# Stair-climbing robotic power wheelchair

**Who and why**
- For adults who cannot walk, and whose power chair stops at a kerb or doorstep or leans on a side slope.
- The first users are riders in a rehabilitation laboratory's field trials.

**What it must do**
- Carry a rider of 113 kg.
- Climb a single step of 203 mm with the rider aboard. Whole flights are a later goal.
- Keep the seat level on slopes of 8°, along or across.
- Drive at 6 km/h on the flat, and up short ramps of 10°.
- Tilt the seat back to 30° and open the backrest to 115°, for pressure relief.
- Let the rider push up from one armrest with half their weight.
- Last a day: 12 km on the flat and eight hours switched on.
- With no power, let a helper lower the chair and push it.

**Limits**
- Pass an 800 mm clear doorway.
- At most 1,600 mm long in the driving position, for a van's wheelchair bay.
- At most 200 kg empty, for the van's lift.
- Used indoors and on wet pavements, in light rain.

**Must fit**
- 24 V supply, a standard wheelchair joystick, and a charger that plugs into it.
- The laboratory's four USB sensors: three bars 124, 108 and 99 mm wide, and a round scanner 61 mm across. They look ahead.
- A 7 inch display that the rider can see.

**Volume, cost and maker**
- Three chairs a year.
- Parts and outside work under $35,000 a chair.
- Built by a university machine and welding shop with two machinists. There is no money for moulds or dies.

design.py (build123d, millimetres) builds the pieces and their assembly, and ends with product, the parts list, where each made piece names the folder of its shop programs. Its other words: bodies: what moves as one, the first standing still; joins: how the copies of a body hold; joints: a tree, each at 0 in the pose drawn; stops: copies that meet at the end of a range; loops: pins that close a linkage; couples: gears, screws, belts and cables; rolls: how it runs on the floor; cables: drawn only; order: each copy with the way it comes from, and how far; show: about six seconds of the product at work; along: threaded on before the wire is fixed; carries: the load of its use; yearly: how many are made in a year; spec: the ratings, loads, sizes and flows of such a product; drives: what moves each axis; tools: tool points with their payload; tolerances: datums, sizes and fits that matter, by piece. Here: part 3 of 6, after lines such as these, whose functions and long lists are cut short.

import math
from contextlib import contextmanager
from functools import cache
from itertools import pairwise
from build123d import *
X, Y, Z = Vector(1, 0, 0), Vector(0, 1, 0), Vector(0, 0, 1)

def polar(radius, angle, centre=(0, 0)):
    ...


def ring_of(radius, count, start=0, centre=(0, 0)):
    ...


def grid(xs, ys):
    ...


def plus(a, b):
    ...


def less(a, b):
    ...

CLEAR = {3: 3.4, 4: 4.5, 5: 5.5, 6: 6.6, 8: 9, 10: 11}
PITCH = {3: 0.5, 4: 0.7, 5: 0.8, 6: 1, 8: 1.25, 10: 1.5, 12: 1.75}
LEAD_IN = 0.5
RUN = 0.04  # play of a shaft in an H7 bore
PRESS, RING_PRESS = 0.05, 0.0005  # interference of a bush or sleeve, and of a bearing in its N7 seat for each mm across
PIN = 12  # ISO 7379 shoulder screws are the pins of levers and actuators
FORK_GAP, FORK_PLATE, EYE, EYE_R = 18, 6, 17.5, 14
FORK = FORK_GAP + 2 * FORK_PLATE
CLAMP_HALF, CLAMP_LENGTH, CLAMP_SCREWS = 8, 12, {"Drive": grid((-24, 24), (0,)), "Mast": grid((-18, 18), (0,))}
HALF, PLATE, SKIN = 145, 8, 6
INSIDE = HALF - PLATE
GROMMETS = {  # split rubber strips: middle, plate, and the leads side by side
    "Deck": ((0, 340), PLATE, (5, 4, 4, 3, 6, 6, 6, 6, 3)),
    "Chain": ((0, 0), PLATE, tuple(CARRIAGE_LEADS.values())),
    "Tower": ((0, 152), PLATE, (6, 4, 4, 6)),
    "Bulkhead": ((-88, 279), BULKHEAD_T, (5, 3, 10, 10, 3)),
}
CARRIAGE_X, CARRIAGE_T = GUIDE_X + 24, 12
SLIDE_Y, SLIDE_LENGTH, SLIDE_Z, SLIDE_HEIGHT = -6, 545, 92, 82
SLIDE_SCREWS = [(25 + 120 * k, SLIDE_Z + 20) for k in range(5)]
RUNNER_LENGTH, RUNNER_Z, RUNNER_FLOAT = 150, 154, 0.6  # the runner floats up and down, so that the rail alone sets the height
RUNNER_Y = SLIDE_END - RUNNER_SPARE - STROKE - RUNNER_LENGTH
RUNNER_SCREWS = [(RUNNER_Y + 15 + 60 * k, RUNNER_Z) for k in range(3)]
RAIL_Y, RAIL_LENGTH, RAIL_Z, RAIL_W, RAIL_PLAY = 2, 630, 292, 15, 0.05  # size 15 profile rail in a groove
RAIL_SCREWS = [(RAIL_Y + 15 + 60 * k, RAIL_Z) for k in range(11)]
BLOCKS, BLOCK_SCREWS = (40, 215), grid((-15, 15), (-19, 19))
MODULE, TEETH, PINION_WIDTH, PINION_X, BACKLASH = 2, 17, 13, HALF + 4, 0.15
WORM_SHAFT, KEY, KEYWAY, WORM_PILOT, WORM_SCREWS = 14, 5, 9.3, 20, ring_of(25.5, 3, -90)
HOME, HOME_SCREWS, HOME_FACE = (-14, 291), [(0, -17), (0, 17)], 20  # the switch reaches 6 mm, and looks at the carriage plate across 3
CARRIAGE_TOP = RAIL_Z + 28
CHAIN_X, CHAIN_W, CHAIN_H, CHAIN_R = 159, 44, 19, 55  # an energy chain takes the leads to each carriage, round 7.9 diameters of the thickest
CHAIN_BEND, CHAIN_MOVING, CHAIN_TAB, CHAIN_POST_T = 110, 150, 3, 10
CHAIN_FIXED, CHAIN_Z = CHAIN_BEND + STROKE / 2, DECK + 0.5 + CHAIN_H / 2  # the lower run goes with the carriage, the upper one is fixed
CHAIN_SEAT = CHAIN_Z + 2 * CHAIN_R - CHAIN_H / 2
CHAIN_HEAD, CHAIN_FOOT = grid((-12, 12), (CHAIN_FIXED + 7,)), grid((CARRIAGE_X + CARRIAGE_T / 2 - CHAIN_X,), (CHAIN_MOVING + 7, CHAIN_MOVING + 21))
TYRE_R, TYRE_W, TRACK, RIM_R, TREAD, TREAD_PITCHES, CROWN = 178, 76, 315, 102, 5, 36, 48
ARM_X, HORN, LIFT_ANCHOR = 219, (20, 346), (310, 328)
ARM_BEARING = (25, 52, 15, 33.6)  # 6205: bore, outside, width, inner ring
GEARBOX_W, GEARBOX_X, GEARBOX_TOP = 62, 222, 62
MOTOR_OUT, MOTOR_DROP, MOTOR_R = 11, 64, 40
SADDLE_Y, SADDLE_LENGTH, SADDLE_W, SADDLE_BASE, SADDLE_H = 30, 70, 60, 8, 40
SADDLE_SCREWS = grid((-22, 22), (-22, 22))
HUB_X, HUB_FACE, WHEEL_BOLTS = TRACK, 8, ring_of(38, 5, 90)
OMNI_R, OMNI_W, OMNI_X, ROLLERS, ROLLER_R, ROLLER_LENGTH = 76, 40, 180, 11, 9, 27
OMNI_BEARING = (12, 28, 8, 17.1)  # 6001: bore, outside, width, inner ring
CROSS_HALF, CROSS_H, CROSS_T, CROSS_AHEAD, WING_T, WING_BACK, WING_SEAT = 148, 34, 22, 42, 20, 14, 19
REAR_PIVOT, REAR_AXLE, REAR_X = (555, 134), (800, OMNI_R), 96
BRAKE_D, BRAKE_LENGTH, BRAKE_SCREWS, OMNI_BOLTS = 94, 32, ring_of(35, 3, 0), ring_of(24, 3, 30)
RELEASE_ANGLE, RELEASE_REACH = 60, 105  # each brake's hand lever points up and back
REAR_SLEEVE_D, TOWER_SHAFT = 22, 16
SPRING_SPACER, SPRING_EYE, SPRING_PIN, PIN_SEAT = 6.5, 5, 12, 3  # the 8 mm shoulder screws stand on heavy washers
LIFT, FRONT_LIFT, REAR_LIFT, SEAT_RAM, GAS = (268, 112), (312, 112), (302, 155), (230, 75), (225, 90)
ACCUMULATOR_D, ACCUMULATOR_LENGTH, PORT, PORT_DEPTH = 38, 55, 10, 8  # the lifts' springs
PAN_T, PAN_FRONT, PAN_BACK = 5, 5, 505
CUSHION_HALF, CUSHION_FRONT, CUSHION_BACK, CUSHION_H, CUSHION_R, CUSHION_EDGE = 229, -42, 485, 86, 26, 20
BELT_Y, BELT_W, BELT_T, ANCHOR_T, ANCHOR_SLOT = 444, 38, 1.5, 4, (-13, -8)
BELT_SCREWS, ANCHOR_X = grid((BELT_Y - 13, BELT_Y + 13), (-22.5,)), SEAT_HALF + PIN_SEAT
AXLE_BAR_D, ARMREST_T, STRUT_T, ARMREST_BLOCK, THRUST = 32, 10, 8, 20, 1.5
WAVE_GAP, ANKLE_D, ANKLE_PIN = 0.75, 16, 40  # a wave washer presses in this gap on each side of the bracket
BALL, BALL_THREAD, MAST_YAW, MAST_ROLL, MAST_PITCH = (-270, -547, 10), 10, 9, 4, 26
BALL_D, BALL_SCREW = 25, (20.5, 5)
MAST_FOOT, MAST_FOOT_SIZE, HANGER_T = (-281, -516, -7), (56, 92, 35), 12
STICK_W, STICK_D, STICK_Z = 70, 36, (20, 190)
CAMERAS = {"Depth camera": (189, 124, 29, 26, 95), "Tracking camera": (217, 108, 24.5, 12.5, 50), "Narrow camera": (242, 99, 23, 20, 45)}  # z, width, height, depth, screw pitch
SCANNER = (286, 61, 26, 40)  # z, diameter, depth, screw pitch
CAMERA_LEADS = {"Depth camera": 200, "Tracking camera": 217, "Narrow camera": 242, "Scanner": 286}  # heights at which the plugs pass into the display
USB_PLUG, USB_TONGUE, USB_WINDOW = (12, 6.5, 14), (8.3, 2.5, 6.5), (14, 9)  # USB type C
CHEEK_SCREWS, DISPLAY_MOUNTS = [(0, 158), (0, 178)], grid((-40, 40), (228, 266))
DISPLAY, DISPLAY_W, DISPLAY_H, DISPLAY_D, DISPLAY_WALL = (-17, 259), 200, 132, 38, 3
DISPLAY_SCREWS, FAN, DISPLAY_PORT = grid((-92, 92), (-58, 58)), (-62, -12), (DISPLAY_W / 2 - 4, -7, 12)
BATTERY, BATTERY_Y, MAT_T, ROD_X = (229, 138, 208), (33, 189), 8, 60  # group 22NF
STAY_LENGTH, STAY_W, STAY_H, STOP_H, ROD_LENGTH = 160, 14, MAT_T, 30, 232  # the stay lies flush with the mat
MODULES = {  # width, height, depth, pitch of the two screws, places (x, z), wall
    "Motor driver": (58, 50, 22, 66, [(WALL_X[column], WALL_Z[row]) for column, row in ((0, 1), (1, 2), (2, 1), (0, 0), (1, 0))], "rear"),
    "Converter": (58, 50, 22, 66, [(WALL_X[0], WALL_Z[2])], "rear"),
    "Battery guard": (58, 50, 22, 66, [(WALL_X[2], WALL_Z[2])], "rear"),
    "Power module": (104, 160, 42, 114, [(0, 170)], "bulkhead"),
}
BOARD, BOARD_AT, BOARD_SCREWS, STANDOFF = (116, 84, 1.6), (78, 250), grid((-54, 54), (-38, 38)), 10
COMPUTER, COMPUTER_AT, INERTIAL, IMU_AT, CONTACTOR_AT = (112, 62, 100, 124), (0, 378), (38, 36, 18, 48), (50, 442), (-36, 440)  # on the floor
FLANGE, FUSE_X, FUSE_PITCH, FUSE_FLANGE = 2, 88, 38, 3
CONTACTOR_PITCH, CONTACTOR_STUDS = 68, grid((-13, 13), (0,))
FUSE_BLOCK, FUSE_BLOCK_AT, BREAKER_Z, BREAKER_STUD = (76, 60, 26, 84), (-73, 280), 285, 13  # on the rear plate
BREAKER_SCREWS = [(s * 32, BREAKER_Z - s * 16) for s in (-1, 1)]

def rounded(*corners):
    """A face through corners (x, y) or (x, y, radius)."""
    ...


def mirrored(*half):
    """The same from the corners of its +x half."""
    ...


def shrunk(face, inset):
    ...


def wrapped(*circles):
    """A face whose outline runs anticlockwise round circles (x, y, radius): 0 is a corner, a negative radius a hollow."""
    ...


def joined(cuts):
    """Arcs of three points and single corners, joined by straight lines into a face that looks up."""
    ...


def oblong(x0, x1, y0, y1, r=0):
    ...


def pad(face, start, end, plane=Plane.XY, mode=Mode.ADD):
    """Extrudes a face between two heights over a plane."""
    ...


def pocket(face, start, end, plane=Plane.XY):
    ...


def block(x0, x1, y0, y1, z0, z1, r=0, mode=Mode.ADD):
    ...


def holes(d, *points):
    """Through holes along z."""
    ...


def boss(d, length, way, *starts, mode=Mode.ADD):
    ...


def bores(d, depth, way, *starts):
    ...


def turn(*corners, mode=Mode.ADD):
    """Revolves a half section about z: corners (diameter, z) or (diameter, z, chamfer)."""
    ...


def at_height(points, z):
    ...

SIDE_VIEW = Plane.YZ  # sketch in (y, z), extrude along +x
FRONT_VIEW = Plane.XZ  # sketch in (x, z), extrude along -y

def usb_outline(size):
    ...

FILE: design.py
def make_display_housing():
    """From the middle of its back; it opens toward +y."""
    with BuildPart() as housing:
        w, h, t, slope = DISPLAY_W / 2, DISPLAY_H / 2, DISPLAY_WALL, 14
        for inset, mode in ((0, Mode.ADD), (t, Mode.SUBTRACT)):
            rings = [(inset, slope + inset * 0.4), (slope + 2 + inset * 0.6, inset), (DISPLAY_D, inset)]
            loft([FRONT_VIEW.offset(-y) * oblong(e - w, w - e, e - h, h - e, 7) for y, e in rings], ruled=True, mode=mode)
        boss(11, DISPLAY_D - 11, -Y, *[(x, DISPLAY_D, z) for x, z in DISPLAY_SCREWS])
        bores(CLEAR[3], DISPLAY_D, Y, *[(x, 0, z) for x, z in DISPLAY_SCREWS])
        bores(7, DISPLAY_D - 8, Y, *[(x, 0, z) for x, z in DISPLAY_SCREWS])
        bores(CLEAR[4], t, Y, *[(x - DISPLAY[0], 0, z - DISPLAY[1]) for x, z in DISPLAY_MOUNTS])
        for z in CAMERA_LEADS.values():
            pocket(Pos(less((0, z), DISPLAY)) * usb_outline(USB_WINDOW), -slope - t, 0, FRONT_VIEW)
        vents = [oblong(x - 1.4, x + 1.4, h - slope - 7, h - slope + 5, 1) for x in [6.6 * k for k in range(-11, 12)] if abs(x + 33) > 1]
        vents += [oblong(x - 1.4, x + 1.4, slope - h - 4, slope - h + 4, 1) for x in [6.6 * k for k in range(-11, -6)]]
        for k in range(4):  # the fan's grille
            arc = lambda r, *angles: [Vector(*polar(r, 90 * k + a, FAN)) for a in angles]
            vents.append(joined([arc(14, 8, 45, 82), arc(8, 78, 45, 12)]))
        extrude([FRONT_VIEW * vent for vent in vents], 12, dir=Y, mode=Mode.SUBTRACT)
        bores(2.8, t, Y, *[(x, 0, z) for x, z in ring_of(18, 4, 45, FAN) + grid((FAN[0] - 12, FAN[0] + 12), (FAN[1] - 21,))])  # the fan's screw holes
        block(w - t - 1, w, DISPLAY_D - 14, DISPLAY_D, -12, 22, mode=Mode.SUBTRACT)  # sockets
        block(-76, -48, DISPLAY_D - 14, DISPLAY_D, -h, t + 1 - h, mode=Mode.SUBTRACT)
    return housing.part


# ======== Bought units

def across_crown(angle):
    """A point of the carcass under the tread, as (radius, z)."""
    return Vector(*polar(CROWN, angle, (TYRE_R - TREAD - CROWN, 0)))


def carcass(mode=Mode.ADD):
    wall = lambda s: [across_crown(s * 42), Vector(134, s * TYRE_W / 2), Vector(RIM_R, s * 27)]
    revolve(Plane.XZ * joined([wall(-1)[::-1], [across_crown(-42), across_crown(0), across_crown(42)], wall(1)]), Axis.Z, mode=mode)


def make_tyre():
    """3.00-8, foam-filled, with five rows of blocks; its axis is z."""
    with BuildPart() as tyre:
        carcass()
        diamond = rounded((0, -12), (11, 0), (0, 12), (-11, 0))
        shoulder = lambda s: rounded((s * 4.5, -10), (s * 4.5, 10), (0, 10), (-s * 9, 0), (0, -10))
        blocks = []
        for lean, face, half in ((0, diamond, 0), (17.5, diamond, 0.5), (-17.5, diamond, 0.5), (35, shoulder(1), 0), (-35, shoulder(-1), 0)):
            radius, z, _ = across_crown(lean)
            seat = Plane((radius, 0, z), x_dir=Z.rotate(Axis.Y, -lean), z_dir=X.rotate(Axis.Y, -lean))
            lug = Solid.extrude(seat.offset(-3) * face, seat.z_dir * (TREAD + 3 - 0.4 * bool(lean)))
            blocks += [Rot(0, 0, 360 * (k + half) / TREAD_PITCHES) * lug for k in range(TREAD_PITCHES)]
        add(tyre.part.fuse(*blocks), mode=Mode.REPLACE)
    return tyre.part


def make_rim():
    with BuildPart() as rim:
        d = 2 * RIM_R
        turn((60, 0), (d - 12, 0), (d - 12, -24), (d - 4, -31), (d + 20, -38), (d + 20, -35), (d, -27), (d, 27), (d + 20, 35), (d + 20, 38), (d - 4, 31), (d - 12, 24), (d - 12, HUB_FACE), (60, HUB_FACE))
        carcass(Mode.SUBTRACT)
        holes(CLEAR[8], *WHEEL_BOLTS)
    return rim.part


def make_wheel_star():
    """The five-spoke hub cap, pressed into the rim's bore."""
    with BuildPart() as star:
        turn((0, HUB_FACE), (2 * RIM_R - 13, HUB_FACE), (2 * RIM_R - 13, 23), (40, 39), (0, 39))
        corners = [c for k in range(5) for c in ((*polar(100, 54 + 72 * k - 7), 0), (*polar(100, 54 + 72 * k + 7), 0), (*polar(20, 90 + 72 * k), 9))]
        pad(rounded(*corners), 0, 45, mode=Mode.INTERSECT)
        turn((0, 4), (60 + PRESS, 4, LEAD_IN), (60 + PRESS, HUB_FACE), (0, HUB_FACE))
    return star.part


GEARBOX_SCREWS = [(-53, 44), (-53, -33), (56, 50), (52, -22)]
GEARBOX_HOLES = [(x + ARM_X - GEARBOX_X, y + SADDLE_Y, GEARBOX_TOP) for x, y in SADDLE_SCREWS]


def gearbox(s):
    """From the axle, in the middle of the case; s is the way to the wheel."""
    with BuildPart() as case:
        w = GEARBOX_W / 2
        outline = rounded((-62, -40, 6), (-62, 50, 8), (-34, GEARBOX_TOP, 50), (66, GEARBOX_TOP, 4), (66, -18, 8), (50, -48, 4), (-48, -48, 8))
        pad(outline, -w, w, SIDE_VIEW)
        chamfer([e for e in case.edges() if abs(abs(e.center().X) - w) < 0.01], 1.5)
        seam = sorted((s * (11 - w), s * (12 - w)))  # between case and cover
        pocket(outline, *seam, SIDE_VIEW)
        pad(shrunk(outline, 1), *seam, SIDE_VIEW)
        boss(8, 3, X * -s, *[(-s * w, y, z) for y, z in GEARBOX_SCREWS])
        boss(100, 8, X * s, (s * w, 0, 0))
        boss(56, 22, X * s, (s * w, 0, 0))
        boss(12, 9, X * s, *[(s * w, y, z) for y, z in GEARBOX_SCREWS])
        boss(34, 75, Y, (s * MOTOR_OUT, -30, -MOTOR_DROP + 4))
        with Locations((s * MOTOR_OUT, -30, -MOTOR_DROP + 4)):
            Sphere(16.9)
        block(s * MOTOR_OUT - 2, s * MOTOR_OUT + 2, -50, -30, -MOTOR_DROP, -42, 1.5)
        boss(2 * MOTOR_R + 6, 10, Y, (s * MOTOR_OUT, 44, -MOTOR_DROP))
        boss(9, 4, -Y, *[(s * MOTOR_OUT + x, 44, z - MOTOR_DROP) for x, z in ring_of(35, 4)[::2] + [polar(35, 270)]])
        boss(2 * MOTOR_R, 20, Y, (s * MOTOR_OUT, 54, -MOTOR_DROP), mode=Mode.SUBTRACT)
        bores(25, 60, X * -s, (s * (w + 22), 0, 0))
        bores(8, 18, -Z, *[(s * x, y, z) for x, y, z in GEARBOX_HOLES])
    return case.part


def make_gearbox():
    return gearbox(1)


def make_gearbox_right():
    return gearbox(-1)


def make_drive_motor():
    """Along z from the gearbox's flange: magnet can, brush cap, brake with its release lever."""
    with BuildPart() as motor:
        d = 2 * MOTOR_R
        turn((0, 0), (d, 0), (d, 128), (d + 2, 128), (d + 2, 152, 2), (d - 10, 152), (d - 10, 190, 5), (0, 190))
        block(-5, 5, -6, 52, 190, 194, 4)
    return motor.part


def make_drive_hub():
    """The gearbox's output, from the face that takes the wheel."""
    with BuildPart() as hub:
        inner = GEARBOX_X + GEARBOX_W / 2 + 22 - HUB_X
        turn((0, inner - 59.8), (25 - RUN, inner - 59.8), (25 - RUN, inner + 0.3), (45, inner + 0.3), (45, -14), (100, -14, 1), (100, 0, 1), (59.9, 0), (59.9, 3.5, 1), (0, 3.5))
        holes(8, *WHEEL_BOLTS)
    return hub.part


def roller_wire():
    with BuildPart() as wire:
        Torus(OMNI_R - ROLLER_R - 0.5, 1.5)
    return wire.part


def make_omni_rollers():
    with BuildPart() as row:
        half, axis = ROLLER_LENGTH / 2, OMNI_R - ROLLER_R
        end = math.sqrt(OMNI_R ** 2 - half ** 2) - axis
        section = joined([(Vector(0, -half),), (Vector(end - 1.2, -half),), [Vector(end, 1.2 - half), Vector(ROLLER_R, 0), Vector(end, half - 1.2)], (Vector(end - 1.2, half),), (Vector(0, half),)])
        roller = Pos(axis, 0, 0) * revolve(section, Axis.Y, mode=Mode.PRIVATE)
        add(roller_wire().fuse(*[Rot(0, 0, 360 * k / ROLLERS) * roller for k in range(ROLLERS)]))
    return row.part


OMNI_ROW = ROLLER_R + 0.5


def make_omni_body():
    with BuildPart() as body:
        turn((36, -15), (112, -15, 1.5), (112, 15, 1.5), (36, 15))
        holes(17, *ring_of(41, 6, 30))
        holes(CLEAR[5], *OMNI_BOLTS)
        for z, first in ((OMNI_ROW, 0.5), (-OMNI_ROW, 0)):
            lug = rounded((54, -2.5), (72, -5, 2), (72, 5, 2), (54, 2.5))
            extrude([Pos(0, 0, z - 5) * Rot(0, 0, 360 * (k + first) / ROLLERS) * lug for k in range(ROLLERS)], 10)
            add(Pos(0, 0, z) * roller_wire(), mode=Mode.SUBTRACT)
    return body.part


def make_omni_hub():
    with BuildPart() as hub:
        _, seat, width, _ = OMNI_BEARING
        w = OMNI_W / 2
        half = [(seat - 4, w - width), (seat * (1 - RING_PRESS), w - width), (seat * (1 - RING_PRESS), w), (34, w), (34, 17.5), (62, 17.5), (62, 15), (36, 15)]
        turn(*half, *[(d, -z) for d, z in half[::-1]])
        for s in (-1, 1):
            boss(8, 3, Z * s, *at_height(ring_of(24, 6), s * 17.5))
        holes(CLEAR[5], *OMNI_BOLTS)
    return hub.part


BRAKE_REACH = OMNI_X - 17.5 - REAR_X - EYE / 2


def make_brake_stator():
    """From the rear arm's face: magnet, springs and pressure plates, shut round the disc. A yoke with a latching lever lifts the plates by hand, so that the chair can be pushed."""
    with BuildPart() as stator:
        turn((30, 0), (BRAKE_D, 0, 1), (BRAKE_D, BRAKE_LENGTH, 2), (39, BRAKE_LENGTH), (39, BRAKE_LENGTH - 4), (79, BRAKE_LENGTH - 4), (79, BRAKE_LENGTH - 9.4), (30, BRAKE_LENGTH - 9.4))
        lever, r, mid = X.rotate(Axis.Z, RELEASE_ANGLE), BRAKE_D / 2, Z * BRAKE_LENGTH / 2
        bow = lambda radius, *angles: [Vector(*polar(radius, RELEASE_ANGLE + a)) for a in angles]
        pad(joined([bow(r + 4, -96, 0, 96), bow(r + 1, 96, 0, -96)]), mid.Z - 6, mid.Z + 6)
        for way in bow(1, -90, 90):
            boss(8, 8, way, mid + way * (r - 2))
        boss(8, RELEASE_REACH - r - 2, lever, mid + lever * (r + 2))
        boss(18, 26, lever, mid + lever * (RELEASE_REACH - 20))
        bores(5, 12, Z, *at_height(BRAKE_SCREWS, 0))
    return stator.part


def make_brake_rotor():
    """The friction disc and its flange hub, which the wheel is screwed to."""
    with BuildPart() as rotor:
        disc, flange = BRAKE_LENGTH - 9.2, BRAKE_REACH - 14
        turn((29, disc), (78, disc), (78, disc + 5), (38, disc + 5), (38, flange), (62, flange, 1), (62, BRAKE_REACH), (34.2, BRAKE_REACH), (34.2, BRAKE_REACH - 3), (29, BRAKE_REACH - 3))
        bores(9, 3.5, -Z, *at_height(ring_of(24, 6), BRAKE_REACH))
        bores(5, 13, -Z, *at_height(OMNI_BOLTS, BRAKE_REACH))
    return rotor.part


def ring(outside, bore, width):
    with BuildPart() as part:
        turn((bore, 0), (outside, 0), (outside, width), (bore, width))
    return part.part


def make_inner_ring(bore, outside, width, inner):
    return ring(inner, bore, width)


def make_outer_ring(bore, outside, width, inner):
    return ring(outside, inner + 0.6, width)


def make_slide():
    """The beam of the lower guide, a C-channel above a closed box, from its front lower corner on the side plate; its length runs along z."""
    with BuildPart() as slide:
        mid, lip, race = RUNNER_Z - SLIDE_Z, 8 + RUNNER_FLOAT, 15 + RUNNER_FLOAT
        block(0, 23, 0, SLIDE_HEIGHT, 0, SLIDE_LENGTH, 3)
        pocket(rounded((24, mid - lip), (24, mid + lip), (19.2, mid + lip), (19.2, mid + race, 1), (9.9, mid + race, 1), (9.9, mid - race, 1), (19.2, mid - race, 1), (19.2, mid - lip)), 0, SLIDE_LENGTH)
        pocket(oblong(8, 19, 5, 35, 3), 0, SLIDE_LENGTH)
        bores(CLEAR[6], 8, X, *[(0, z - SLIDE_Z, y - SLIDE_Y) for y, z in SLIDE_SCREWS])
        bores(12, 15, X, *[(8, z - SLIDE_Z, y - SLIDE_Y) for y, z in SLIDE_SCREWS])
    return slide.part


def make_slide_left():
    with BuildPart() as slide:
        add(mirror(make_slide(), Plane.XY, mode=Mode.PRIVATE))
    return slide.part


RUNNER_HOLES = [(y - RUNNER_Y, 0, 24) for y, _ in RUNNER_SCREWS]


def make_runner():
    with BuildPart() as runner:
        pad(rounded((-15, 10, 1), (15, 10, 1), (15, 19.1, 1.5), (8, 19.1), (8, 24), (-8, 24), (-8, 19.1), (-15, 19.1, 1.5)), 0, RUNNER_LENGTH, SIDE_VIEW)
        bores(6, 14, -Z, *RUNNER_HOLES)
    return runner.part


def rail_section(gap):
    half = [(7.5 + gap, 0), (7.5 + gap, 7), (6 + gap, 8.5), (6 + gap, 10), (7.5 + gap, 11.5), (7.5 + gap, 15 + gap)]
    return mirrored(*half)


def make_profile_rail():
    with BuildPart() as rail:
        pad(rail_section(0), -RAIL_LENGTH / 2, RAIL_LENGTH / 2, SIDE_VIEW)
        places = [(y - RAIL_Y - RAIL_LENGTH / 2, 0) for y, _ in RAIL_SCREWS]
        holes(CLEAR[4], *places)
        bores(7.5, 5.3, -Z, *at_height(places, 15))
    return rail.part


def make_rail_block():
    with BuildPart() as car:
        block(-30.7, 30.7, -16.5, 16.5, 4.3, 23)
        block(-19.7, 19.7, -23.5, 23.5, 15, 24)
        pocket(rail_section(0.05), -31, 31, SIDE_VIEW)
        holes(5, *BLOCK_SCREWS)
    return car.part


def make_worm_gearmotor():
    """From its mounting face, the shaft along +z; the motor hangs toward -y."""
    with BuildPart() as unit:
        turn((0, -52), (56, -52, 4), (56, -44), (90, -44, 3), (90, -6, 2), (WORM_PILOT + 8, -6), (WORM_PILOT + 8, 0), (WORM_PILOT - 0.02, 0), (WORM_PILOT - 0.02, 6, LEAD_IN), (0, 6))
        boss(14, 6, -Z, *at_height(WORM_SCREWS, 0))
        boss(26, 70, -Y, (0, 0, -40))
        boss(60, 115, -Y, (0, -55, -34))
        block(-24, 24, -162, -138, -20, -4.5, 3)  # terminal box
        bores(WORM_SHAFT, 36, -Z, (0, 0, 6))
        bores(6, 14, -Z, *at_height(WORM_SCREWS, 0))
    return unit.part


WORM_SHAFT_END = PINION_X + PINION_WIDTH - INSIDE - 0.3


def make_worm_shaft():
    with BuildPart() as shaft:
        seat = PINION_X - INSIDE
        turn((0, -29.8), (WORM_SHAFT - RUN, -29.8), (WORM_SHAFT - RUN, 6.2), (18, 6.2), (18, seat), (WORM_SHAFT - 0.02, seat), (WORM_SHAFT - 0.02, WORM_SHAFT_END, LEAD_IN), (0, WORM_SHAFT_END))
        block(0, WORM_SHAFT / 2 + 2, -KEY / 2, KEY / 2, seat, WORM_SHAFT_END - 1)
        bores(6, 14, -Z, (0, 0, WORM_SHAFT_END))
    return shaft.part



def chain_run(start, end, z):
    """A straight run, with the seams between its links."""
    w, h = CHAIN_W / 2, CHAIN_H / 2
    block(-w, w, start, end, z - h, z + h)
    for x, y in grid((-w, w - 1), range(int(start) + 10, int(end) - 4, 20)):
        block(x, x + 1, y, y + 1, z - h, z + h, mode=Mode.SUBTRACT)


def make_chain_run():
    """The lower run, with the foot that is screwed onto the carriage plate."""
    with BuildPart() as run:
        x, last = CHAIN_FOOT[-1]
        chain_run(CHAIN_BEND + 0.5, CHAIN_MOVING, CHAIN_Z)
        block(x - CARRIAGE_T / 2, x + CARRIAGE_T / 2, CHAIN_MOVING - 16, last + 6, CARRIAGE_TOP, CARRIAGE_TOP + 2 * CHAIN_TAB, 2)
        bores(CLEAR[4], 2 * CHAIN_TAB, Z, *at_height(CHAIN_FOOT, CARRIAGE_TOP))
    return run.part


def make_chain_run_right():
    with BuildPart() as run:
        add(mirror(make_chain_run(), Plane.YZ, mode=Mode.PRIVATE))
    return run.part


def make_chain_bend():
    """The bend and the upper run, with the tab that is screwed onto the chain post."""
    with BuildPart() as bend:
        w, h, middle = CHAIN_W / 2, CHAIN_H / 2, (CHAIN_BEND, CHAIN_Z + CHAIN_R)
        arc = lambda r, *angles: [Vector(*polar(r, a, middle)) for a in angles]
        pad(joined([arc(CHAIN_R + h, 90, 180, 270), arc(CHAIN_R - h, 270, 180, 90)]), -w, w, SIDE_VIEW)
        chain_run(CHAIN_BEND, CHAIN_FIXED, CHAIN_SEAT + h)
        block(-w, w, CHAIN_FIXED, CHAIN_FIXED + CHAIN_POST_T + 3, CHAIN_SEAT, CHAIN_SEAT + CHAIN_TAB)
        bores(CLEAR[4], CHAIN_TAB, Z, *at_height(CHAIN_HEAD, CHAIN_SEAT))
    return bend.part


PISTON_AT, PISTON = 40, 12
REAR_PUMP = 82
LIFT_PUMP, LIFT_BLOCK, FRONT_BLOCK = (-26, 116), (62, 82), (150, 172)
FRONT_PORT, REAR_PORT = (112, 0, FRONT_BLOCK[0]), (46, 0, REAR_PUMP - 29)


def eye(radius, width, bore, neck):
    """A pin eye at the origin, across x, with its neck along z."""
    pad(wrapped((0, 0, radius), (0, neck, min(radius - 2, abs(neck) / 3))), -width / 2, width / 2, SIDE_VIEW)
    bores(bore, width, X, (-width / 2, 0, 0))


def barrel(size, d, length, rod, start, pin=PIN):
    """A cylinder from its rear pin along +z, with the room in which its piston runs from stop to stop."""
    eye(EYE_R, EYE, pin, start - 4)
    turn((0, start), (d, start, 3), (d, length, 2), (d - 16, length), (d - 16, length + 5), (0, length + 5))
    bores(rod + 8, size[1] + PISTON, Z, (0, 0, PISTON_AT + 4))
    bores(rod, length, Z, (0, 0, PISTON_AT + 4))


def ram(size, rod, neck):
    """A rod from its pin along -z, with its piston."""
    foot = PISTON_AT + 4 - size[0]
    turn((0, foot), (rod + 8 - 0.1, foot), (rod + 8 - 0.1, foot + PISTON), (rod - 0.1, foot + PISTON), (rod - 0.1, -neck), (0, -neck))



def lowering_valve(seat, way):
    """Its knob, on a stem: turned by hand, it bypasses the check valves and lets the lift sink."""
    boss(8, 8, way, seat)
    boss(18, 10, way, Vector(seat) + way * 8)


def lift_pump(s):
    return (78, -22 * s)


def lift_port(s):
    return (29, -44 * s, LIFT_BLOCK[0])


def lift_barrel(s):
    """The pump, its motor and the oil room lie outboard of the cylinder and a little lower."""
    with BuildPart() as unit:
        x, y = pump = lift_pump(s)
        start, end = LIFT_PUMP
        pad(wrapped(*[(0, 0, 19), (*lift_port(s)[:2], 12), (*pump, 39)][::s]), *LIFT_BLOCK)
        boss(66, 92, Z, (*pump, start))
        boss(56, end - start, Z, (*pump, start))
        boss(9, 7, Z, *at_height(ring_of(33.5, 4, 45, pump), LIFT_BLOCK[1]))
        block(x - 30, x - 14, *sorted((y, y + 48 * s)), LIFT_BLOCK[0] + 2, LIFT_BLOCK[1] - 2, 1)
        lowering_valve((x - 22, y + 42 * s, LIFT_BLOCK[0] + 2), -Z)
        barrel(LIFT, 48, 175, 16, 22)
        bores(PORT, PORT_DEPTH + 2, Z, lift_port(s))
    return unit.part


def make_lift_barrel():
    return lift_barrel(1)


def make_lift_barrel_right():
    return lift_barrel(-1)


def make_front_barrel():
    with BuildPart() as unit:
        pad(wrapped((0, 0, 23), (60, 0, 29), (*FRONT_PORT[:2], 14), (60, 0, 29)), *FRONT_BLOCK)
        boss(54, 100, Z, (60, 0, FRONT_BLOCK[0] - 100))
        lowering_valve((60, 0, FRONT_BLOCK[1]), Z)
        barrel(FRONT_LIFT, 48, 200, 16, 36)
        bores(PORT, PORT_DEPTH + 2, Z, FRONT_PORT)
    return unit.part


def eye_rod(size):
    with BuildPart() as rod:
        eye(EYE_R, EYE, PIN, -24)
        ram(size, 16, 20)
    return rod.part


def make_lift_rod():
    return eye_rod(LIFT)


def make_front_rod():
    return eye_rod(FRONT_LIFT)


def make_accumulator():
    """Its gas lies in series with the oil under the piston; the stud points along +z."""
    with BuildPart() as unit:
        turn((0, -ACCUMULATOR_LENGTH), (ACCUMULATOR_D, -ACCUMULATOR_LENGTH, 6), (ACCUMULATOR_D, -7, 5), (16, -7), (16, 0), (PORT, 0), (PORT, PORT_DEPTH, 0.6), (0, PORT_DEPTH))
        pad(hexagon(19), -7, 0)
    return unit.part


def make_rear_barrel():
    with BuildPart() as unit:
        boss(46, 60, X, (0, 0, REAR_PUMP))
        boss(56, 14, X, (54, 0, REAR_PUMP))
        boss(7, 18, X, *[(52, *p) for p in ring_of(28, 4, 45, (0, REAR_PUMP))])
        block(28, 90, -20, 20, REAR_PUMP + 18, REAR_PUMP + 36, 6)
        boss(38, 24, X, (66, 0, REAR_PUMP - 2))
        boss(22, 10, Z, REAR_PORT)
        lowering_valve((76, 0, REAR_PUMP - 19), -Z)
        barrel(REAR_LIFT, 48, 222, 16, 22, TOWER_SHAFT + 0.1)
        bores(PORT, PORT_DEPTH + 2, Z, REAR_PORT)
    return unit.part


def make_rear_rod():
    """It ends in a fork."""
    with BuildPart() as rod:
        pad(wrapped((0, 0, 13), (-12, -52, 0), (12, -52, 0)), -FORK / 2, FORK / 2, SIDE_VIEW)
        block(-FORK_GAP / 2, FORK_GAP / 2, -15, 15, -41, 15, mode=Mode.SUBTRACT)
        bores(PIN, FORK, X, (-FORK / 2, 0, 0))
        ram(REAR_LIFT, 16, 50)
    return rod.part


def make_seat_barrel():
    with BuildPart() as unit:
        barrel(SEAT_RAM, 48, 175, 16, 36)
    return unit.part


def make_seat_rod():
    return eye_rod(SEAT_RAM)


def make_spring_tube():
    with BuildPart() as unit:
        eye(8, SPRING_EYE, 8, 16)
        turn((0, 15), (15, 15, 2), (15, 150, 1), (0, 150))
        bores(12, GAS[1] + PISTON, Z, (0, 0, 34))
        bores(6, 120, Z, (0, 0, 34))
    return unit.part


def make_spring_rod():
    with BuildPart() as rod:
        eye(8, SPRING_EYE, 8, -16)
        foot = 34 - GAS[0]
        turn((0, foot), (11.9, foot), (11.9, foot + PISTON), (5.9, foot + PISTON), (5.9, -14), (0, -14))
    return rod.part


TERMINALS = [(s * 88, 0, BATTERY[2]) for s in (-1, 1)]


def make_battery():
    with BuildPart() as battery:
        w, d, h = BATTERY
        for inset, top in ((0.25, h - 22), (1.5, h)):
            block(inset - w / 2, w / 2 - inset, inset - d / 2, d / 2 - inset, 0, top, 6)
        boss(18, 10, Z, *TERMINALS)
        pad(oblong(-62, 62, h - 6, h + 10, 6), -11, 11, FRONT_VIEW)  # the carrying strap, as it lies slack
        pocket(oblong(-59, 59, h, h + 7, 3), -11, 11, FRONT_VIEW)
    return battery.part


def make_terminal_boot():
    """A rubber cap; the lead leaves it toward +y."""
    with BuildPart() as boot:
        turn((17.6, 0), (24, 0), (24, 13, 2), (0, 13), (0, 10), (17.6, 10))
        block(-5.2, 5.2, 0, 13, 0, 10, mode=Mode.SUBTRACT)
    return boot.part


def make_battery_fuse():
    """A covered holder; the leads enter along y."""
    with BuildPart() as holder:
        block(-FUSE_PITCH / 2 - 5, FUSE_PITCH / 2 + 5, 10, 20, 0, FUSE_FLANGE, 3)
        block(-12, 12, -25, 25, 0, 16, 3)
        holes(CLEAR[4], *grid((-FUSE_PITCH / 2, FUSE_PITCH / 2), (15,)))
    return holder.part


def boxed(width, height, depth, pitch, screw=4):
    """A cased module on a flanged base at z = 0, with a row of sockets along its lower edge."""
    with BuildPart() as unit:
        block(-pitch / 2 - 4.5, pitch / 2 + 4.5, -height / 2, height / 2, 0, FLANGE, 3)
        block(-width / 2, width / 2, -height / 2, height / 2, FLANGE, depth - 6, 3)
        block(4 - width / 2, width / 2 - 4, 3 - height / 2, 15 - height / 2, depth - 6, depth)
        for k in range(int((width - 10) // 8) + 1):
            block(8 * k + 4 - width / 2, 8 * k + 7 - width / 2, 19 - height / 2, height / 2 - 3, depth - 6, depth)
        holes(CLEAR[screw], (-pitch / 2, 0), (pitch / 2, 0))
    return unit.part


def make_motor_driver():
    return boxed(*MODULES["Motor driver"][:4])


def make_converter():
    return boxed(*MODULES["Converter"][:4])


def make_fuse_block():
    return boxed(*FUSE_BLOCK)


def make_battery_guard():
    return boxed(*MODULES["Battery guard"][:4])


def make_power_module():
    return boxed(*MODULES["Power module"][:4])


def make_computer():
    return boxed(*COMPUTER, 5)


def make_inertial_unit():
    return boxed(*INERTIAL)


def make_contactor():
    with BuildPart() as unit:
        screws = grid((-CONTACTOR_PITCH / 2, CONTACTOR_PITCH / 2), (0,))
        pad(wrapped((*screws[0], 7), (0, 0, 22), (*screws[1], 7), (0, 0, 22)), 0, 4)
        boss(44, 42, Z, (0, 0, 0))
        boss(12, 8, Z, *at_height(CONTACTOR_STUDS, 42))
        holes(CLEAR[5], *screws)
    return unit.part


def make_breaker():
    """Its lever looks along +z; the studs go through the panel behind it."""
    with BuildPart() as unit:
        block(-39, 39, -28, 28, 0, 5, 6)
        block(-25, 25, -28, 28, 0, 28, 4)
        block(-8, 8, -2, 22, 28, 36, 3)
        block(-11.5, 11.5, -23.5, 23.5, -PLATE - 4, 0, 8)
        boss(14, 18, -Z, *[(0, s * BREAKER_STUD, -PLATE - 4) for s in (-1, 1)])
        holes(CLEAR[5], *[(-x, z - BREAKER_Z) for x, z in BREAKER_SCREWS])
    return unit.part


def make_home_switch():
    with BuildPart() as switch:
        block(-8, 10, -10, 10, HOME_FACE - 9, HOME_FACE)
    return switch.part


def make_angle_sensor():
    with BuildPart() as sensor:
        block(-8, 8, -3.5, 3.5, 0, 15, 1)
    return sensor.part


def make_sonar():
    """Its board lies under z = 0, the two transducers point down."""
    with BuildPart() as sonar:
        block(-22.5, 22.5, -10, 10, -4, 0)
        boss(16, 12, -Z, (-13, 0, -4), (13, 0, -4))
    return sonar.part

def make_cable_tie():
    with BuildPart() as tie:
        y0, y1, z0, z1 = -CROSS_AHEAD, CROSS_T - CROSS_AHEAD + 3, -CROSS_H / 2, CROSS_H / 2 + 4
        pad(oblong(y0 - 1.2, y1 + 1.2, z0 - 1.2, z1 + 1.2, 1.2), -2.4, 2.4, SIDE_VIEW)
        pocket(oblong(y0, y1, z0, z1), -2.4, 2.4, SIDE_VIEW)
    return tie.part


def make_sensor_node():
    with BuildPart() as node:
        block(-22, 22, -9, 9, 0, 3)
        block(13, 22, -4, 4, 3, 7)
        block(-8, 0, -4, 4, 3, 4.5)
    return node.part


def make_lap_belt():
    """Lies over the cushion; each end is looped through its anchor and doubled back through a slide buckle. The loose tail hangs on the right."""
    with BuildPart() as belt:
        x, top, t, r = CUSHION_HALF, PAN_T + CUSHION_H, BELT_T, CUSHION_EDGE
        strap = lambda face, mode=Mode.ADD: pad(face, -BELT_W / 2, BELT_W / 2, FRONT_VIEW, mode)
        strap(rounded((x, 1), (x + t, 1), (x + t, top + t, r + t), (-x - t, top + t, r + t), (-x - t, 1), (-x, 1), (-x, top, r), (x, top, r)))
        for s in (-1, 1):
            band = lambda x0, x1, *rest: oblong(*sorted((s * x0, s * x1)), *rest)
            strap(band(ANCHOR_X - t, ANCHOR_X + ANCHOR_T + t, ANCHOR_SLOT[1] - t, 0.5 + t, t))
            strap(band(ANCHOR_X, ANCHOR_X + ANCHOR_T, ANCHOR_SLOT[1], 0.5), Mode.SUBTRACT)
            strap(band(x, x + 2 * t, 1, 48))
            pad(band(x, x + 6, 18, 40, 1.5), -BELT_W / 2 - 4, BELT_W / 2 + 4, FRONT_VIEW)
        out = -x - 2 * t
        strap(rounded((out + 1, 10), (out - 27, 10, 24), (out - 33, -56), (out - 33 + t, -56), (out - 27 + t, 10 - t, 24 - t), (out + 1, 10 - t)))
        block(-35, 35, -24, 24, top + 0.5, top + 14, 6)
    return belt.part


STICK_FOOT = [(s * 20.5, 0, STICK_Z[0]) for s in (-1, 1)]


def make_ball_stud():
    """From the ball's middle; its stud points down."""
    with BuildPart() as ball:
        neck = MAST_FOOT[2] - BALL[2]
        turn((0, neck - 15), (BALL_THREAD, neck - 15), (BALL_THREAD, neck), (20, neck), (20, neck + 1.5), (11, neck + 2), (11, 0), (0, 0))
        Sphere(BALL_D / 2)
    return ball.part


def make_ball_socket():
    """Slit from its mouth up, so that the screw across the slit draws it round the ball."""
    with BuildPart() as socket:
        y, z = BALL_SCREW
        block(-25, 25, -16, 16, STICK_Z[0] - 5, STICK_Z[0], 6)
        boss(32, STICK_Z[0], Z, (0, 0, -4))
        block(-10, 10, 0, y + 6, z - 7, z + 7, 2)
        block(-1, 1, -17, y + 6, -4, STICK_Z[0] - 6, mode=Mode.SUBTRACT)
        bores(CLEAR[6], 10, X, (0, y, z))
        bores(6, 10, -X, (0, y, z))
        Sphere(BALL_D / 2, mode=Mode.SUBTRACT)
        holes(CLEAR[4], *[p[:2] for p in STICK_FOOT])
    return socket.part


def make_joystick():
    """The module stands on end: speaker and charging socket look forward, stick and screen at the rider."""
    with BuildPart() as module:
        w, d = STICK_W / 2, STICK_D / 2
        pad(rounded((-w, STICK_Z[0], 10), (w, STICK_Z[0], 10), (w, STICK_Z[1], 3), (-w, STICK_Z[1], 3)), -d, d, FRONT_VIEW)
        chamfer([e for e in module.edges() if abs(abs(e.center().Y) - d) < 0.01], 2)
        pad(oblong(-19, 19, 26, 112, 16), d, d + 3, FRONT_VIEW)
        pad(oblong(-19, 19, 116, 142, 2), d, d + 1, FRONT_VIEW)
        for x, z, size, depth in [(0, 42, 22, 5), (0, 100, 8, 3), (0, 74, 4, 3), *[(*p, 4.5, 3) for p in ring_of(9, 8, 0, (0, 74))]]:
            bores(size, depth, Y, (x, -d - 3, z))
        boss(15, 4, -Y, (0, -d + 2, 42))
        bores(2.5, 4, Y, *[(x, -d - 2, z) for x, z in ring_of(4, 3, 270, (0, 42))])
        with Locations(Plane((0, d + 12, 70), z_dir=Y)):
            Cone(19, 6, 24)
        boss(8, 45, Y, (0, d, 70))
        with Locations((0, d + 50, 70)):
            Sphere(14)
        pocket(oblong(-26, 26, 125, 180, 3), -d, 1 - d, FRONT_VIEW)
        bores(4, 10, Z, *STICK_FOOT)
        for s in (-1, 1):
            bores(4, 10, X * -s, *[(s * w, *p) for p in CHEEK_SCREWS])
    return module.part


def make_stop_button():
    with BuildPart() as button:
        depth = MAST_FOOT_SIZE[2]
        turn((0, 4 - depth), (14, 4 - depth), (14, -14), (16, -14), (16, 0), (22, 0), (22, 6), (12, 6), (12, 12), (28, 12), (28, 20, 3), (0, 20))
    return button.part


def make_jack_plug():
    """On the spare lead at the seat's left corner, which takes a switch of the rider's choice."""
    with BuildPart() as plug:
        turn((0, 0), (6, 0), (8, 8), (8, 24), (6, 24), (6, 26), (3.5, 26), (3.5, 40, 1), (0, 40))
    return plug.part


def make_button_nut():
    with BuildPart() as nut:
        pad(hexagon(19), 0, 4)
        holes(16, (0, 0))
    return nut.part


def camera_face(name, inset):
    _, w, h, *_ = CAMERAS[name]
    return oblong(inset - w / 2, w / 2 - inset, inset - h / 2, h / 2 - inset, max((3 if name == "Tracking camera" else h / 2 - 0.5) - inset, 1))


def camera(name):
    """From the middle of its back; it looks along +z."""
    with BuildPart() as case:
        z, *_, depth, pitch = CAMERAS[name]
        pad(camera_face(name, 0), 0, depth)
        fillet(case.edges().group_by(Axis.Z)[-1], 1.5)
        pocket(camera_face(name, 3), depth - 2, depth)
        bores(3, 5, Z, (-pitch / 2, 0, 0), (pitch / 2, 0, 0))
        pocket(Pos(0, CAMERA_LEADS[name] - z) * usb_outline(USB_TONGUE), 0, USB_TONGUE[2])
    return case.part


def make_usb_plug():
    with BuildPart() as plug:
        pad(usb_outline(USB_PLUG), 0, USB_PLUG[2])
        pad(usb_outline(plus(USB_TONGUE[:2], (0, PRESS))), -USB_TONGUE[2], 0)  # its springs grip in the socket
    return plug.part


def camera_glass(name, *lenses):
    with BuildPart() as glass:
        depth = CAMERAS[name][3]
        pad(camera_face(name, 3), depth - 2, depth)
        for x, d in lenses:
            bores(d, 1, -Z, (x, 0, depth))
    return glass.part


def make_depth_camera():
    return camera("Depth camera")


def make_depth_glass():
    return camera_glass("Depth camera", (-47.5, 10), (-11, 10), (11, 14), (47.5, 10))


def make_tracking_camera():
    return camera("Tracking camera")


def make_tracking_glass():
    return camera_glass("Tracking camera", (-23, 14), (41, 14))


def make_narrow_camera():
    with BuildPart() as case:
        add(camera("Narrow camera"))
        top = CAMERAS["Narrow camera"][2] / 2
        extrude([Pos(3.6 * k, top, 7) * oblong(-0.8, 0.8, -1.5, 1) for k in range(-9, 10)], 4, mode=Mode.SUBTRACT)  # vents
    return case.part


def make_narrow_glass():
    return camera_glass("Narrow camera", (-35, 6), (-8, 9), (20, 6), (35, 6))


def make_scanner():
    with BuildPart() as case:
        _, d, depth, pitch = SCANNER
        turn((0, 0), (d, 0, 2), (d, depth, 0.8), (d - 4, depth), (d - 4, depth - 2), (0, depth - 2))
        extrude([Pos(0, 0, 10) * Rot(0, 0, 90 + 6 * k) * oblong(d / 2 - 1.5, d, -0.8, 0.8) for k in range(-5, 6)], 9, mode=Mode.SUBTRACT)
        bores(3, 5, Z, (-pitch / 2, 0, 0), (pitch / 2, 0, 0))
        pocket(usb_outline(USB_TONGUE), 0, USB_TONGUE[2])
    return case.part


def make_scanner_glass():
    with BuildPart() as glass:
        _, d, depth, _ = SCANNER
        boss(d - 4, 2, -Z, (0, 0, depth))
        bores(9, 1, -Z, (0, 16, depth))
    return glass.part


DISPLAY_HOLES = [(x, 0, z) for x, z in DISPLAY_SCREWS]


def make_display():
    """A 7 inch touch screen with its computer and fan on its back; it faces +y."""
    with BuildPart() as screen:
        pad(oblong(-DISPLAY_W / 2, DISPLAY_W / 2, -DISPLAY_H / 2, DISPLAY_H / 2, 7), -8, 0, FRONT_VIEW)
        pocket(oblong(-78, 78, -44, 44, 1), -8, -7.5, FRONT_VIEW)
        block(-10, DISPLAY_W / 2 - 4, -16, 0, -26, 30)
        block(-78, -46, -30, 0, -40, 4)
        bores(3, 6.5, Y, *DISPLAY_HOLES)
        pocket(usb_outline(USB_TONGUE), -USB_TONGUE[2], 0, Plane(DISPLAY_PORT, x_dir=Z, z_dir=X))
    return screen.part


# ======== Standard parts

HEADS = {  # diameter, height, key
    "Cap": {3: (5.5, 3, 2.5), 4: (7, 4, 3), 5: (8.5, 5, 4), 6: (10, 6, 5), 8: (13, 8, 6), 10: (16, 10, 8)},
    "Button": {3: (5.7, 1.65, 2), 4: (7.6, 2.2, 2.5), 5: (9.5, 2.75, 3), 6: (10.5, 3.3, 4), 8: (14, 4.4, 5)},
    "Countersunk": {5: (11.2, 3.1, 3), 6: (13.44, 3.72, 4), 8: (17.92, 4.96, 5), 10: (22.4, 6.2, 6)},
}
NORMS = {"Cap": "ISO4762", "Button": "ISO7380", "Countersunk": "ISO10642"}
SHOULDERS = {8: (6, 11, 13, 5.5, 4), 12: (10, 16, 18, 9, 6), 16: (12, 18, 24, 11, 8)}  # ISO 7379: thread, its length, head diameter, height, key
NUTS = {6: (10, 5.2, 7), 8: (13, 6.8, 9.2), 10: (16, 8.4, 11.4)}  # ISO 7040: across flats, hexagon, height
WASHER_NORMS = {"large": "ISO 7093", "heavy": "DIN 7349"}
WASHERS = {"M8": (8.4, 16, 1.6), "M6 large": (6.4, 18, 1.6), "M6 heavy": (6.4, 17, PIN_SEAT), "M8 large": (8.4, 24, 2), "M10 large": (10.5, 30, 2.5)}


def hexagon(flats):
    return rounded(*ring_of(flats / math.sqrt(3), 6))


def make_screw(kind, d, length):
    with BuildPart() as screw:
        head, h, key = HEADS[kind][d]
        top = {"Cap": [(d, 0), (head, 0), (head, h, 0.1 * d), (0, h)], "Countersunk": [(d, -h), (head, 0), (0, 0)],
               "Button": [(d, 0), (head, 0), (head, 0.15 * h), (0.9 * head, 0.42 * h), (0.68 * head, 0.78 * h), (0.42 * head, h), (0, h)]}[kind]
        turn((0, -length), (d, -length, min(0.12 * d, 0.6)), *top)
        pocket(hexagon(key), top[-1][1] - 0.55 * h, top[-1][1])
    return screw.part


def make_shoulder_screw(d, length):
    with BuildPart() as screw:
        thread, reach, head, h, key = SHOULDERS[d]
        turn((0, -length - reach), (thread, -length - reach, 0.6), (thread, -length), (d - RUN, -length, 0.2), (d - RUN, 0), (head, 0), (head, h, 0.8), (0, h))
        pocket(hexagon(key), 0.45 * h, h)
    return screw.part


def make_lock_nut(d):
    with BuildPart() as nut:
        flats, h, top = NUTS[d]
        pad(hexagon(flats), 0, h)
        turn((0, h), (0.94 * flats, h), (0.8 * flats, top), (0, top))
        holes(d, (0, 0))
    return nut.part


def make_washer(size):
    bore, outside, t = WASHERS[size]
    return ring(outside, bore, t)


def make_wave_washer():
    return ring(24, ANKLE_D + 0.5, 0.5)


def make_thrust_washer():
    return ring(24, 12.2, THRUST)


def make_insert():
    with BuildPart() as insert:
        turn((4, -6), (5, -6), (5, 0), (4, 0))
    return insert.part


def make_standoff():
    with BuildPart() as post:
        pad(hexagon(5.5), 0, STANDOFF)
        boss(3, 6, -Z, (0, 0, 0))
        bores(3, 7.5, -Z, (0, 0, STANDOFF))
    return post.part


def make_dowel(d, length):
    with BuildPart() as pin:
        turn((0, 0), (d, 0, d / 12), (d, length, d / 12), (0, length))
    return pin.part


def make_battery_rod():
    with BuildPart() as rod:
        turn((0, -ROD_LENGTH), (6, -ROD_LENGTH, 0.6), (6, 0), (0, 0))
    return rod.part


# ======== Assembly, in the order of the shop floor

PLACES, BODIES, JOINS, ORDER, FASTENERS = {}, {"frame": []}, [], [[]], {}
JOINTS, LOOPS, STOPS, COUPLES, DRIVES = [], [], [], [], []


def edgewise(x, at=(0, 0)):
    """Stands a flat piece in the side view, its thickness running from x toward +x."""
    return Pos(x, *at) * SIDE_VIEW.location


def beside(s, x, thickness, at=(0, 0)):
    """The same on side s, between x and x + thickness from the middle."""
    return edgewise(x if s > 0 else -x - thickness, at)


def facing(point, way, x_dir=None):
    return Location(Plane(Vector(point), x_dir=x_dir, z_dir=way))


def put(copies, way=None, travel=80, then=(), **words):
    """A step: it comes from that way; then gives the moves farther out."""
    route = {"path": [list(move) for move in (way * travel, *then)]} if then else {"from": list(way), "travel": travel} if way else {}
    ORDER[-1].append({"put": [copies] if isinstance(copies, str) else list(copies), **words, **route})


def join(kind, copy, *others):
    JOINS.extend([copy, other, kind] for other in others)
    return copy


@contextmanager
def aside(name, way=None, travel=80, **words):
    """What is fitted inside is built on the bench, and then goes on as one."""
    ORDER.append([])
    yield
    steps = ORDER.pop()
    ORDER[-1].append({"group": name, "steps": steps})
    put("@" + name, way, travel, **words)


class Link:
    """What moves as one. Places and ways are given in its own frame."""

    def __init__(self, name, frame=Location()):
        self.name, self.frame = name, frame

    def within(self, frame):
        return Link(self.name, self.frame * frame)

    def point(self, point):
        return (self.frame * Pos(Vector(point))).position

    def way(self, way):
        return self.point(way) - self.frame.position if way else None

    def add(self, piece, place=Location()):
        PLACES.setdefault(piece, []).append(self.frame * place)
        copy = f"{piece}-{len(PLACES[piece])}"
        BODIES.setdefault(self.name, []).append(copy)
        return copy

    def fit(self, piece, place=Location(), way=None, travel=80, then=(), **words):
        copy = self.add(piece, place)
        put(copy, self.way(way), travel, [self.way(move) for move in then], **words)
        return copy

    def fasten(self, piece, way, travel, points, then=()):
        copies = [self.add(piece, facing(p, way)) for p in points]
        put(copies, self.way(way), travel, [self.way(move) for move in then])
        return copies

    def screws(self, kind, d, length, way, *points, then=()):
        """Heads at the points, looking along way. Screws without a lock nut get medium threadlocker, but for those in inserts."""
        FASTENERS[name := f"{kind} screw M{d}x{length}"] = {"bought": f"{NORMS[kind]} M{d}x{length}"}
        return self.fasten(name, way, length + 1, points, then)

    def nuts(self, d, way, *points, then=()):
        FASTENERS[name := f"Lock nut M{d}"] = {"bought": f"ISO7040 M{d}"}
        return self.fasten(name, way, 1.7 * d, points, then)

    def washer(self, size, way, point, sideways=None):
        """Gives the point on its outer face."""
        thread, _, kind = size.partition(" ")
        FASTENERS[name := f"Washer {size}"] = {"bought": f"washer {WASHER_NORMS[kind]} {thread}" if kind else f"ISO7089 {thread}", "finish": "zinc steel"}
        self.fit(name, facing(point, way), sideways or way, 40 if sideways else 5)
        return Vector(point) + way * WASHERS[size][2]

    def retain(self, size, way, point, kind="Cap"):
        """A washer and a screw on a stud's end."""
        d = int(size.split()[0][1:])
        self.screws(kind, d, 2 * d, way, self.washer(size, way, point))

    def pin(self, d, length, way, point, nut=True, then=()):
        """A shoulder screw with its head at the point, looking along way."""
        thread, reach = SHOULDERS[d][:2]
        FASTENERS[name := f"Shoulder screw {d}x{length}"] = {
            "bought": f"shoulder screw ISO 7379 {d} x {length}, M{thread}", "material": "alloy steel 42CrMo4", "finish": "blackened steel",
            "threads": [{"male": True, "d": thread, "pitch": PITCH[thread], "from": [0, 0, -length], "to": [0, 0, -length - reach]}]}
        copies = self.fasten(name, way, length + reach + 1, [point], then)
        if nut:
            self.nuts(thread, -way, Vector(point) - way * length, then=then)
        return copies[0]

    def cable_clamp(self, kind, place, plate):
        """Two halves on a plate of that thickness; they are opened again to lay the leads in"""
        way = (place * Pos(Z)).position - place.position
        for half in (place, place * Pos(0, 0, 2 * CLAMP_HALF) * Rot(180, 0, 0)):
            self.fit(kind + " cable clamp", half, way, 20)
        self.screws("Button", 4, 20 if plate < 8 else 25, way, *[(place * Pos(*p, 2 * CLAMP_HALF)).position for p in CLAMP_SCREWS[kind]])

    def grommet(self, kind, place, plate, way):
        """Two halves, bedded in sealant, in the opening of a plate whose middle plane is at place."""
        for flip in (0, 180):
            join("glue", self.fit(kind + " grommet", place * Pos(GROMMETS[kind][0]) * Rot(flip, 0, 0), way, 14), plate)

    def lugs(self, x, at, host):
        for s in (-1, 1):
            join("weld", self.fit("Lug", Pos(x, 0, 0) * beside(s, FORK_GAP / 2, FORK_PLATE, at), Z), host)

    def hinge(self, name, on, at, axis=X, reach=None, **words):
        JOINTS.append({"name": name, "type": "hinge", "on": on.name, "moves": self.name, "at": list(self.point(at)), "axis": list(self.way(axis)), **({"range": reach} if reach else {}), **words})


def strut(name, pieces, size, base, foot, lever, tip, way, travel=80, roll=1, swing=0):
    """An actuator or gas spring: its barrel hinges on base at foot, its rod is pinned to lever at tip; it may go in swung aside."""
    foot, tip = base.point(foot), lever.point(tip)
    along, length = (tip - foot).normalized(), (tip - foot).length
    case, rod = Link(name + " barrel"), Link(name + " rod")
    copies = [case.add(pieces[0], facing(foot, along, X * roll)), rod.add(pieces[1], facing(tip, along, X))]
    put(copies, way, travel, **({"turn": {"at": list(foot), "axis": list(X), "angle": swing}} if swing else {}))
    case.hinge(name + " swing", base, foot)
    JOINTS.append({"name": name + " stroke", "type": "slide", "on": case.name, "moves": rod.name, "at": list(tip), "axis": list(along), "range": [size[0] - length, sum(size) - length]})
    LOOPS.append({"between": [rod.name, lever.name], "at": list(tip), "axis": list(X)})
    return copies


def accumulator(name, barrel, port):
    """Screwed into a lift's pump block."""
    piece, k = barrel.rsplit("-", 1)
    Link(name + " barrel", PLACES[piece][int(k) - 1]).fit("Accumulator", Pos(port), -Z, PORT_DEPTH + 2)


def gas_spring(name, base, foot, lever, tip, s):
    """Between two faces that look at each other, foot and tip its screws' seats on them. It is screwed to the lever on the bench."""
    middle = (foot[0] + tip[0]) / 2
    seat = lever.washer("M6 heavy", X * -s, tip)
    lever.fit("Spring spacer", facing(seat, X * -s), X * -s, 30)
    strut(name, ("Spring tube", "Spring rod"), GAS, base, (middle, *foot[1:]), lever, (middle, *tip[1:]), X * -s, 30)
    lever.pin(8, SPRING_PIN, X * -s, seat - X * s * SPRING_PIN, nut=False)


def anchor_spring(base, foot, s, way):
    seat = base.washer("M6 heavy", X * s, foot, way)
    base.fit("Spring spacer", facing(seat, X * s), way, 40)
    base.pin(8, SPRING_PIN, X * s, seat + X * s * SPRING_PIN, nut=False)


def drive(joint, by, rated, peak, speed):
    # Only the wheels have a brake proper: carriages and seat hold by their self-locking gears, the lifts by check valves
    DRIVES.append({"joint": joint, "by": by, "rated": rated, "peak": peak, "speed": speed, "brake": True})


def bearing_pair(size, hub, outer, inner, spacer, point, way, span):
    """Two bearings pressed into a hub from both ends, with a spacer between their inner rings."""
    for k, (start, towards) in enumerate(((Vector(point), way), (Vector(point) + way * span, -way))):
        rings = [outer.add(f"Outer ring {size}", facing(start, towards)), inner.add(f"Inner ring {size}", facing(start, towards))]
        put(rings, -towards, 20)
        join("press", rings[0], hub)
        if not k:
            inner.fit(spacer, facing(start + way * {"6205": ARM_BEARING, "6001": OMNI_BEARING}[size][2], way), way, span)


def omni_wheel(name, on, s, axle, braked=False):
    wheel, x, out = Link(name), s * OMNI_X, X * s
    place = edgewise(x, axle) * Rot(180 * (braked and s < 0), 0, 0)
    if braked:
        seat = place * Pos(0, 0, REAR_X + EYE / 2 - OMNI_X)
        put([on.add("Brake stator", seat * Rot(0, 0, -2 * RELEASE_ANGLE * (s < 0))), wheel.add("Brake rotor", seat)], out, 100)
        on.screws("Cap", 5, 25, -out, *[(s * (REAR_X - EYE / 2), *plus(axle, p)) for p in BRAKE_SCREWS])
    with aside(name, out, 50):
        hub = wheel.add("Omni hub", place)
        rows = [wheel.add("Omni rollers", place * Pos(0, 0, z) * Rot(0, 0, 180 / ROLLERS * (z < 0))) for z in (OMNI_ROW, -OMNI_ROW)]
        put([hub, wheel.add("Omni body", place), *rows])
        bearing_pair("6001", hub, wheel, on, "Omni spacer", (x - s * OMNI_W / 2, *axle), out, OMNI_W)
    on.retain("M8", out, (x + s * OMNI_W / 2, *axle))
    if braked:
        wheel.screws("Cap", 5, 45, out, *[(place * Pos(*p, 17.5)).position for p in OMNI_BOLTS])
    wheel.hinge(name, on, (x, *axle))
    return [name, *rows]


frame = Link("frame")
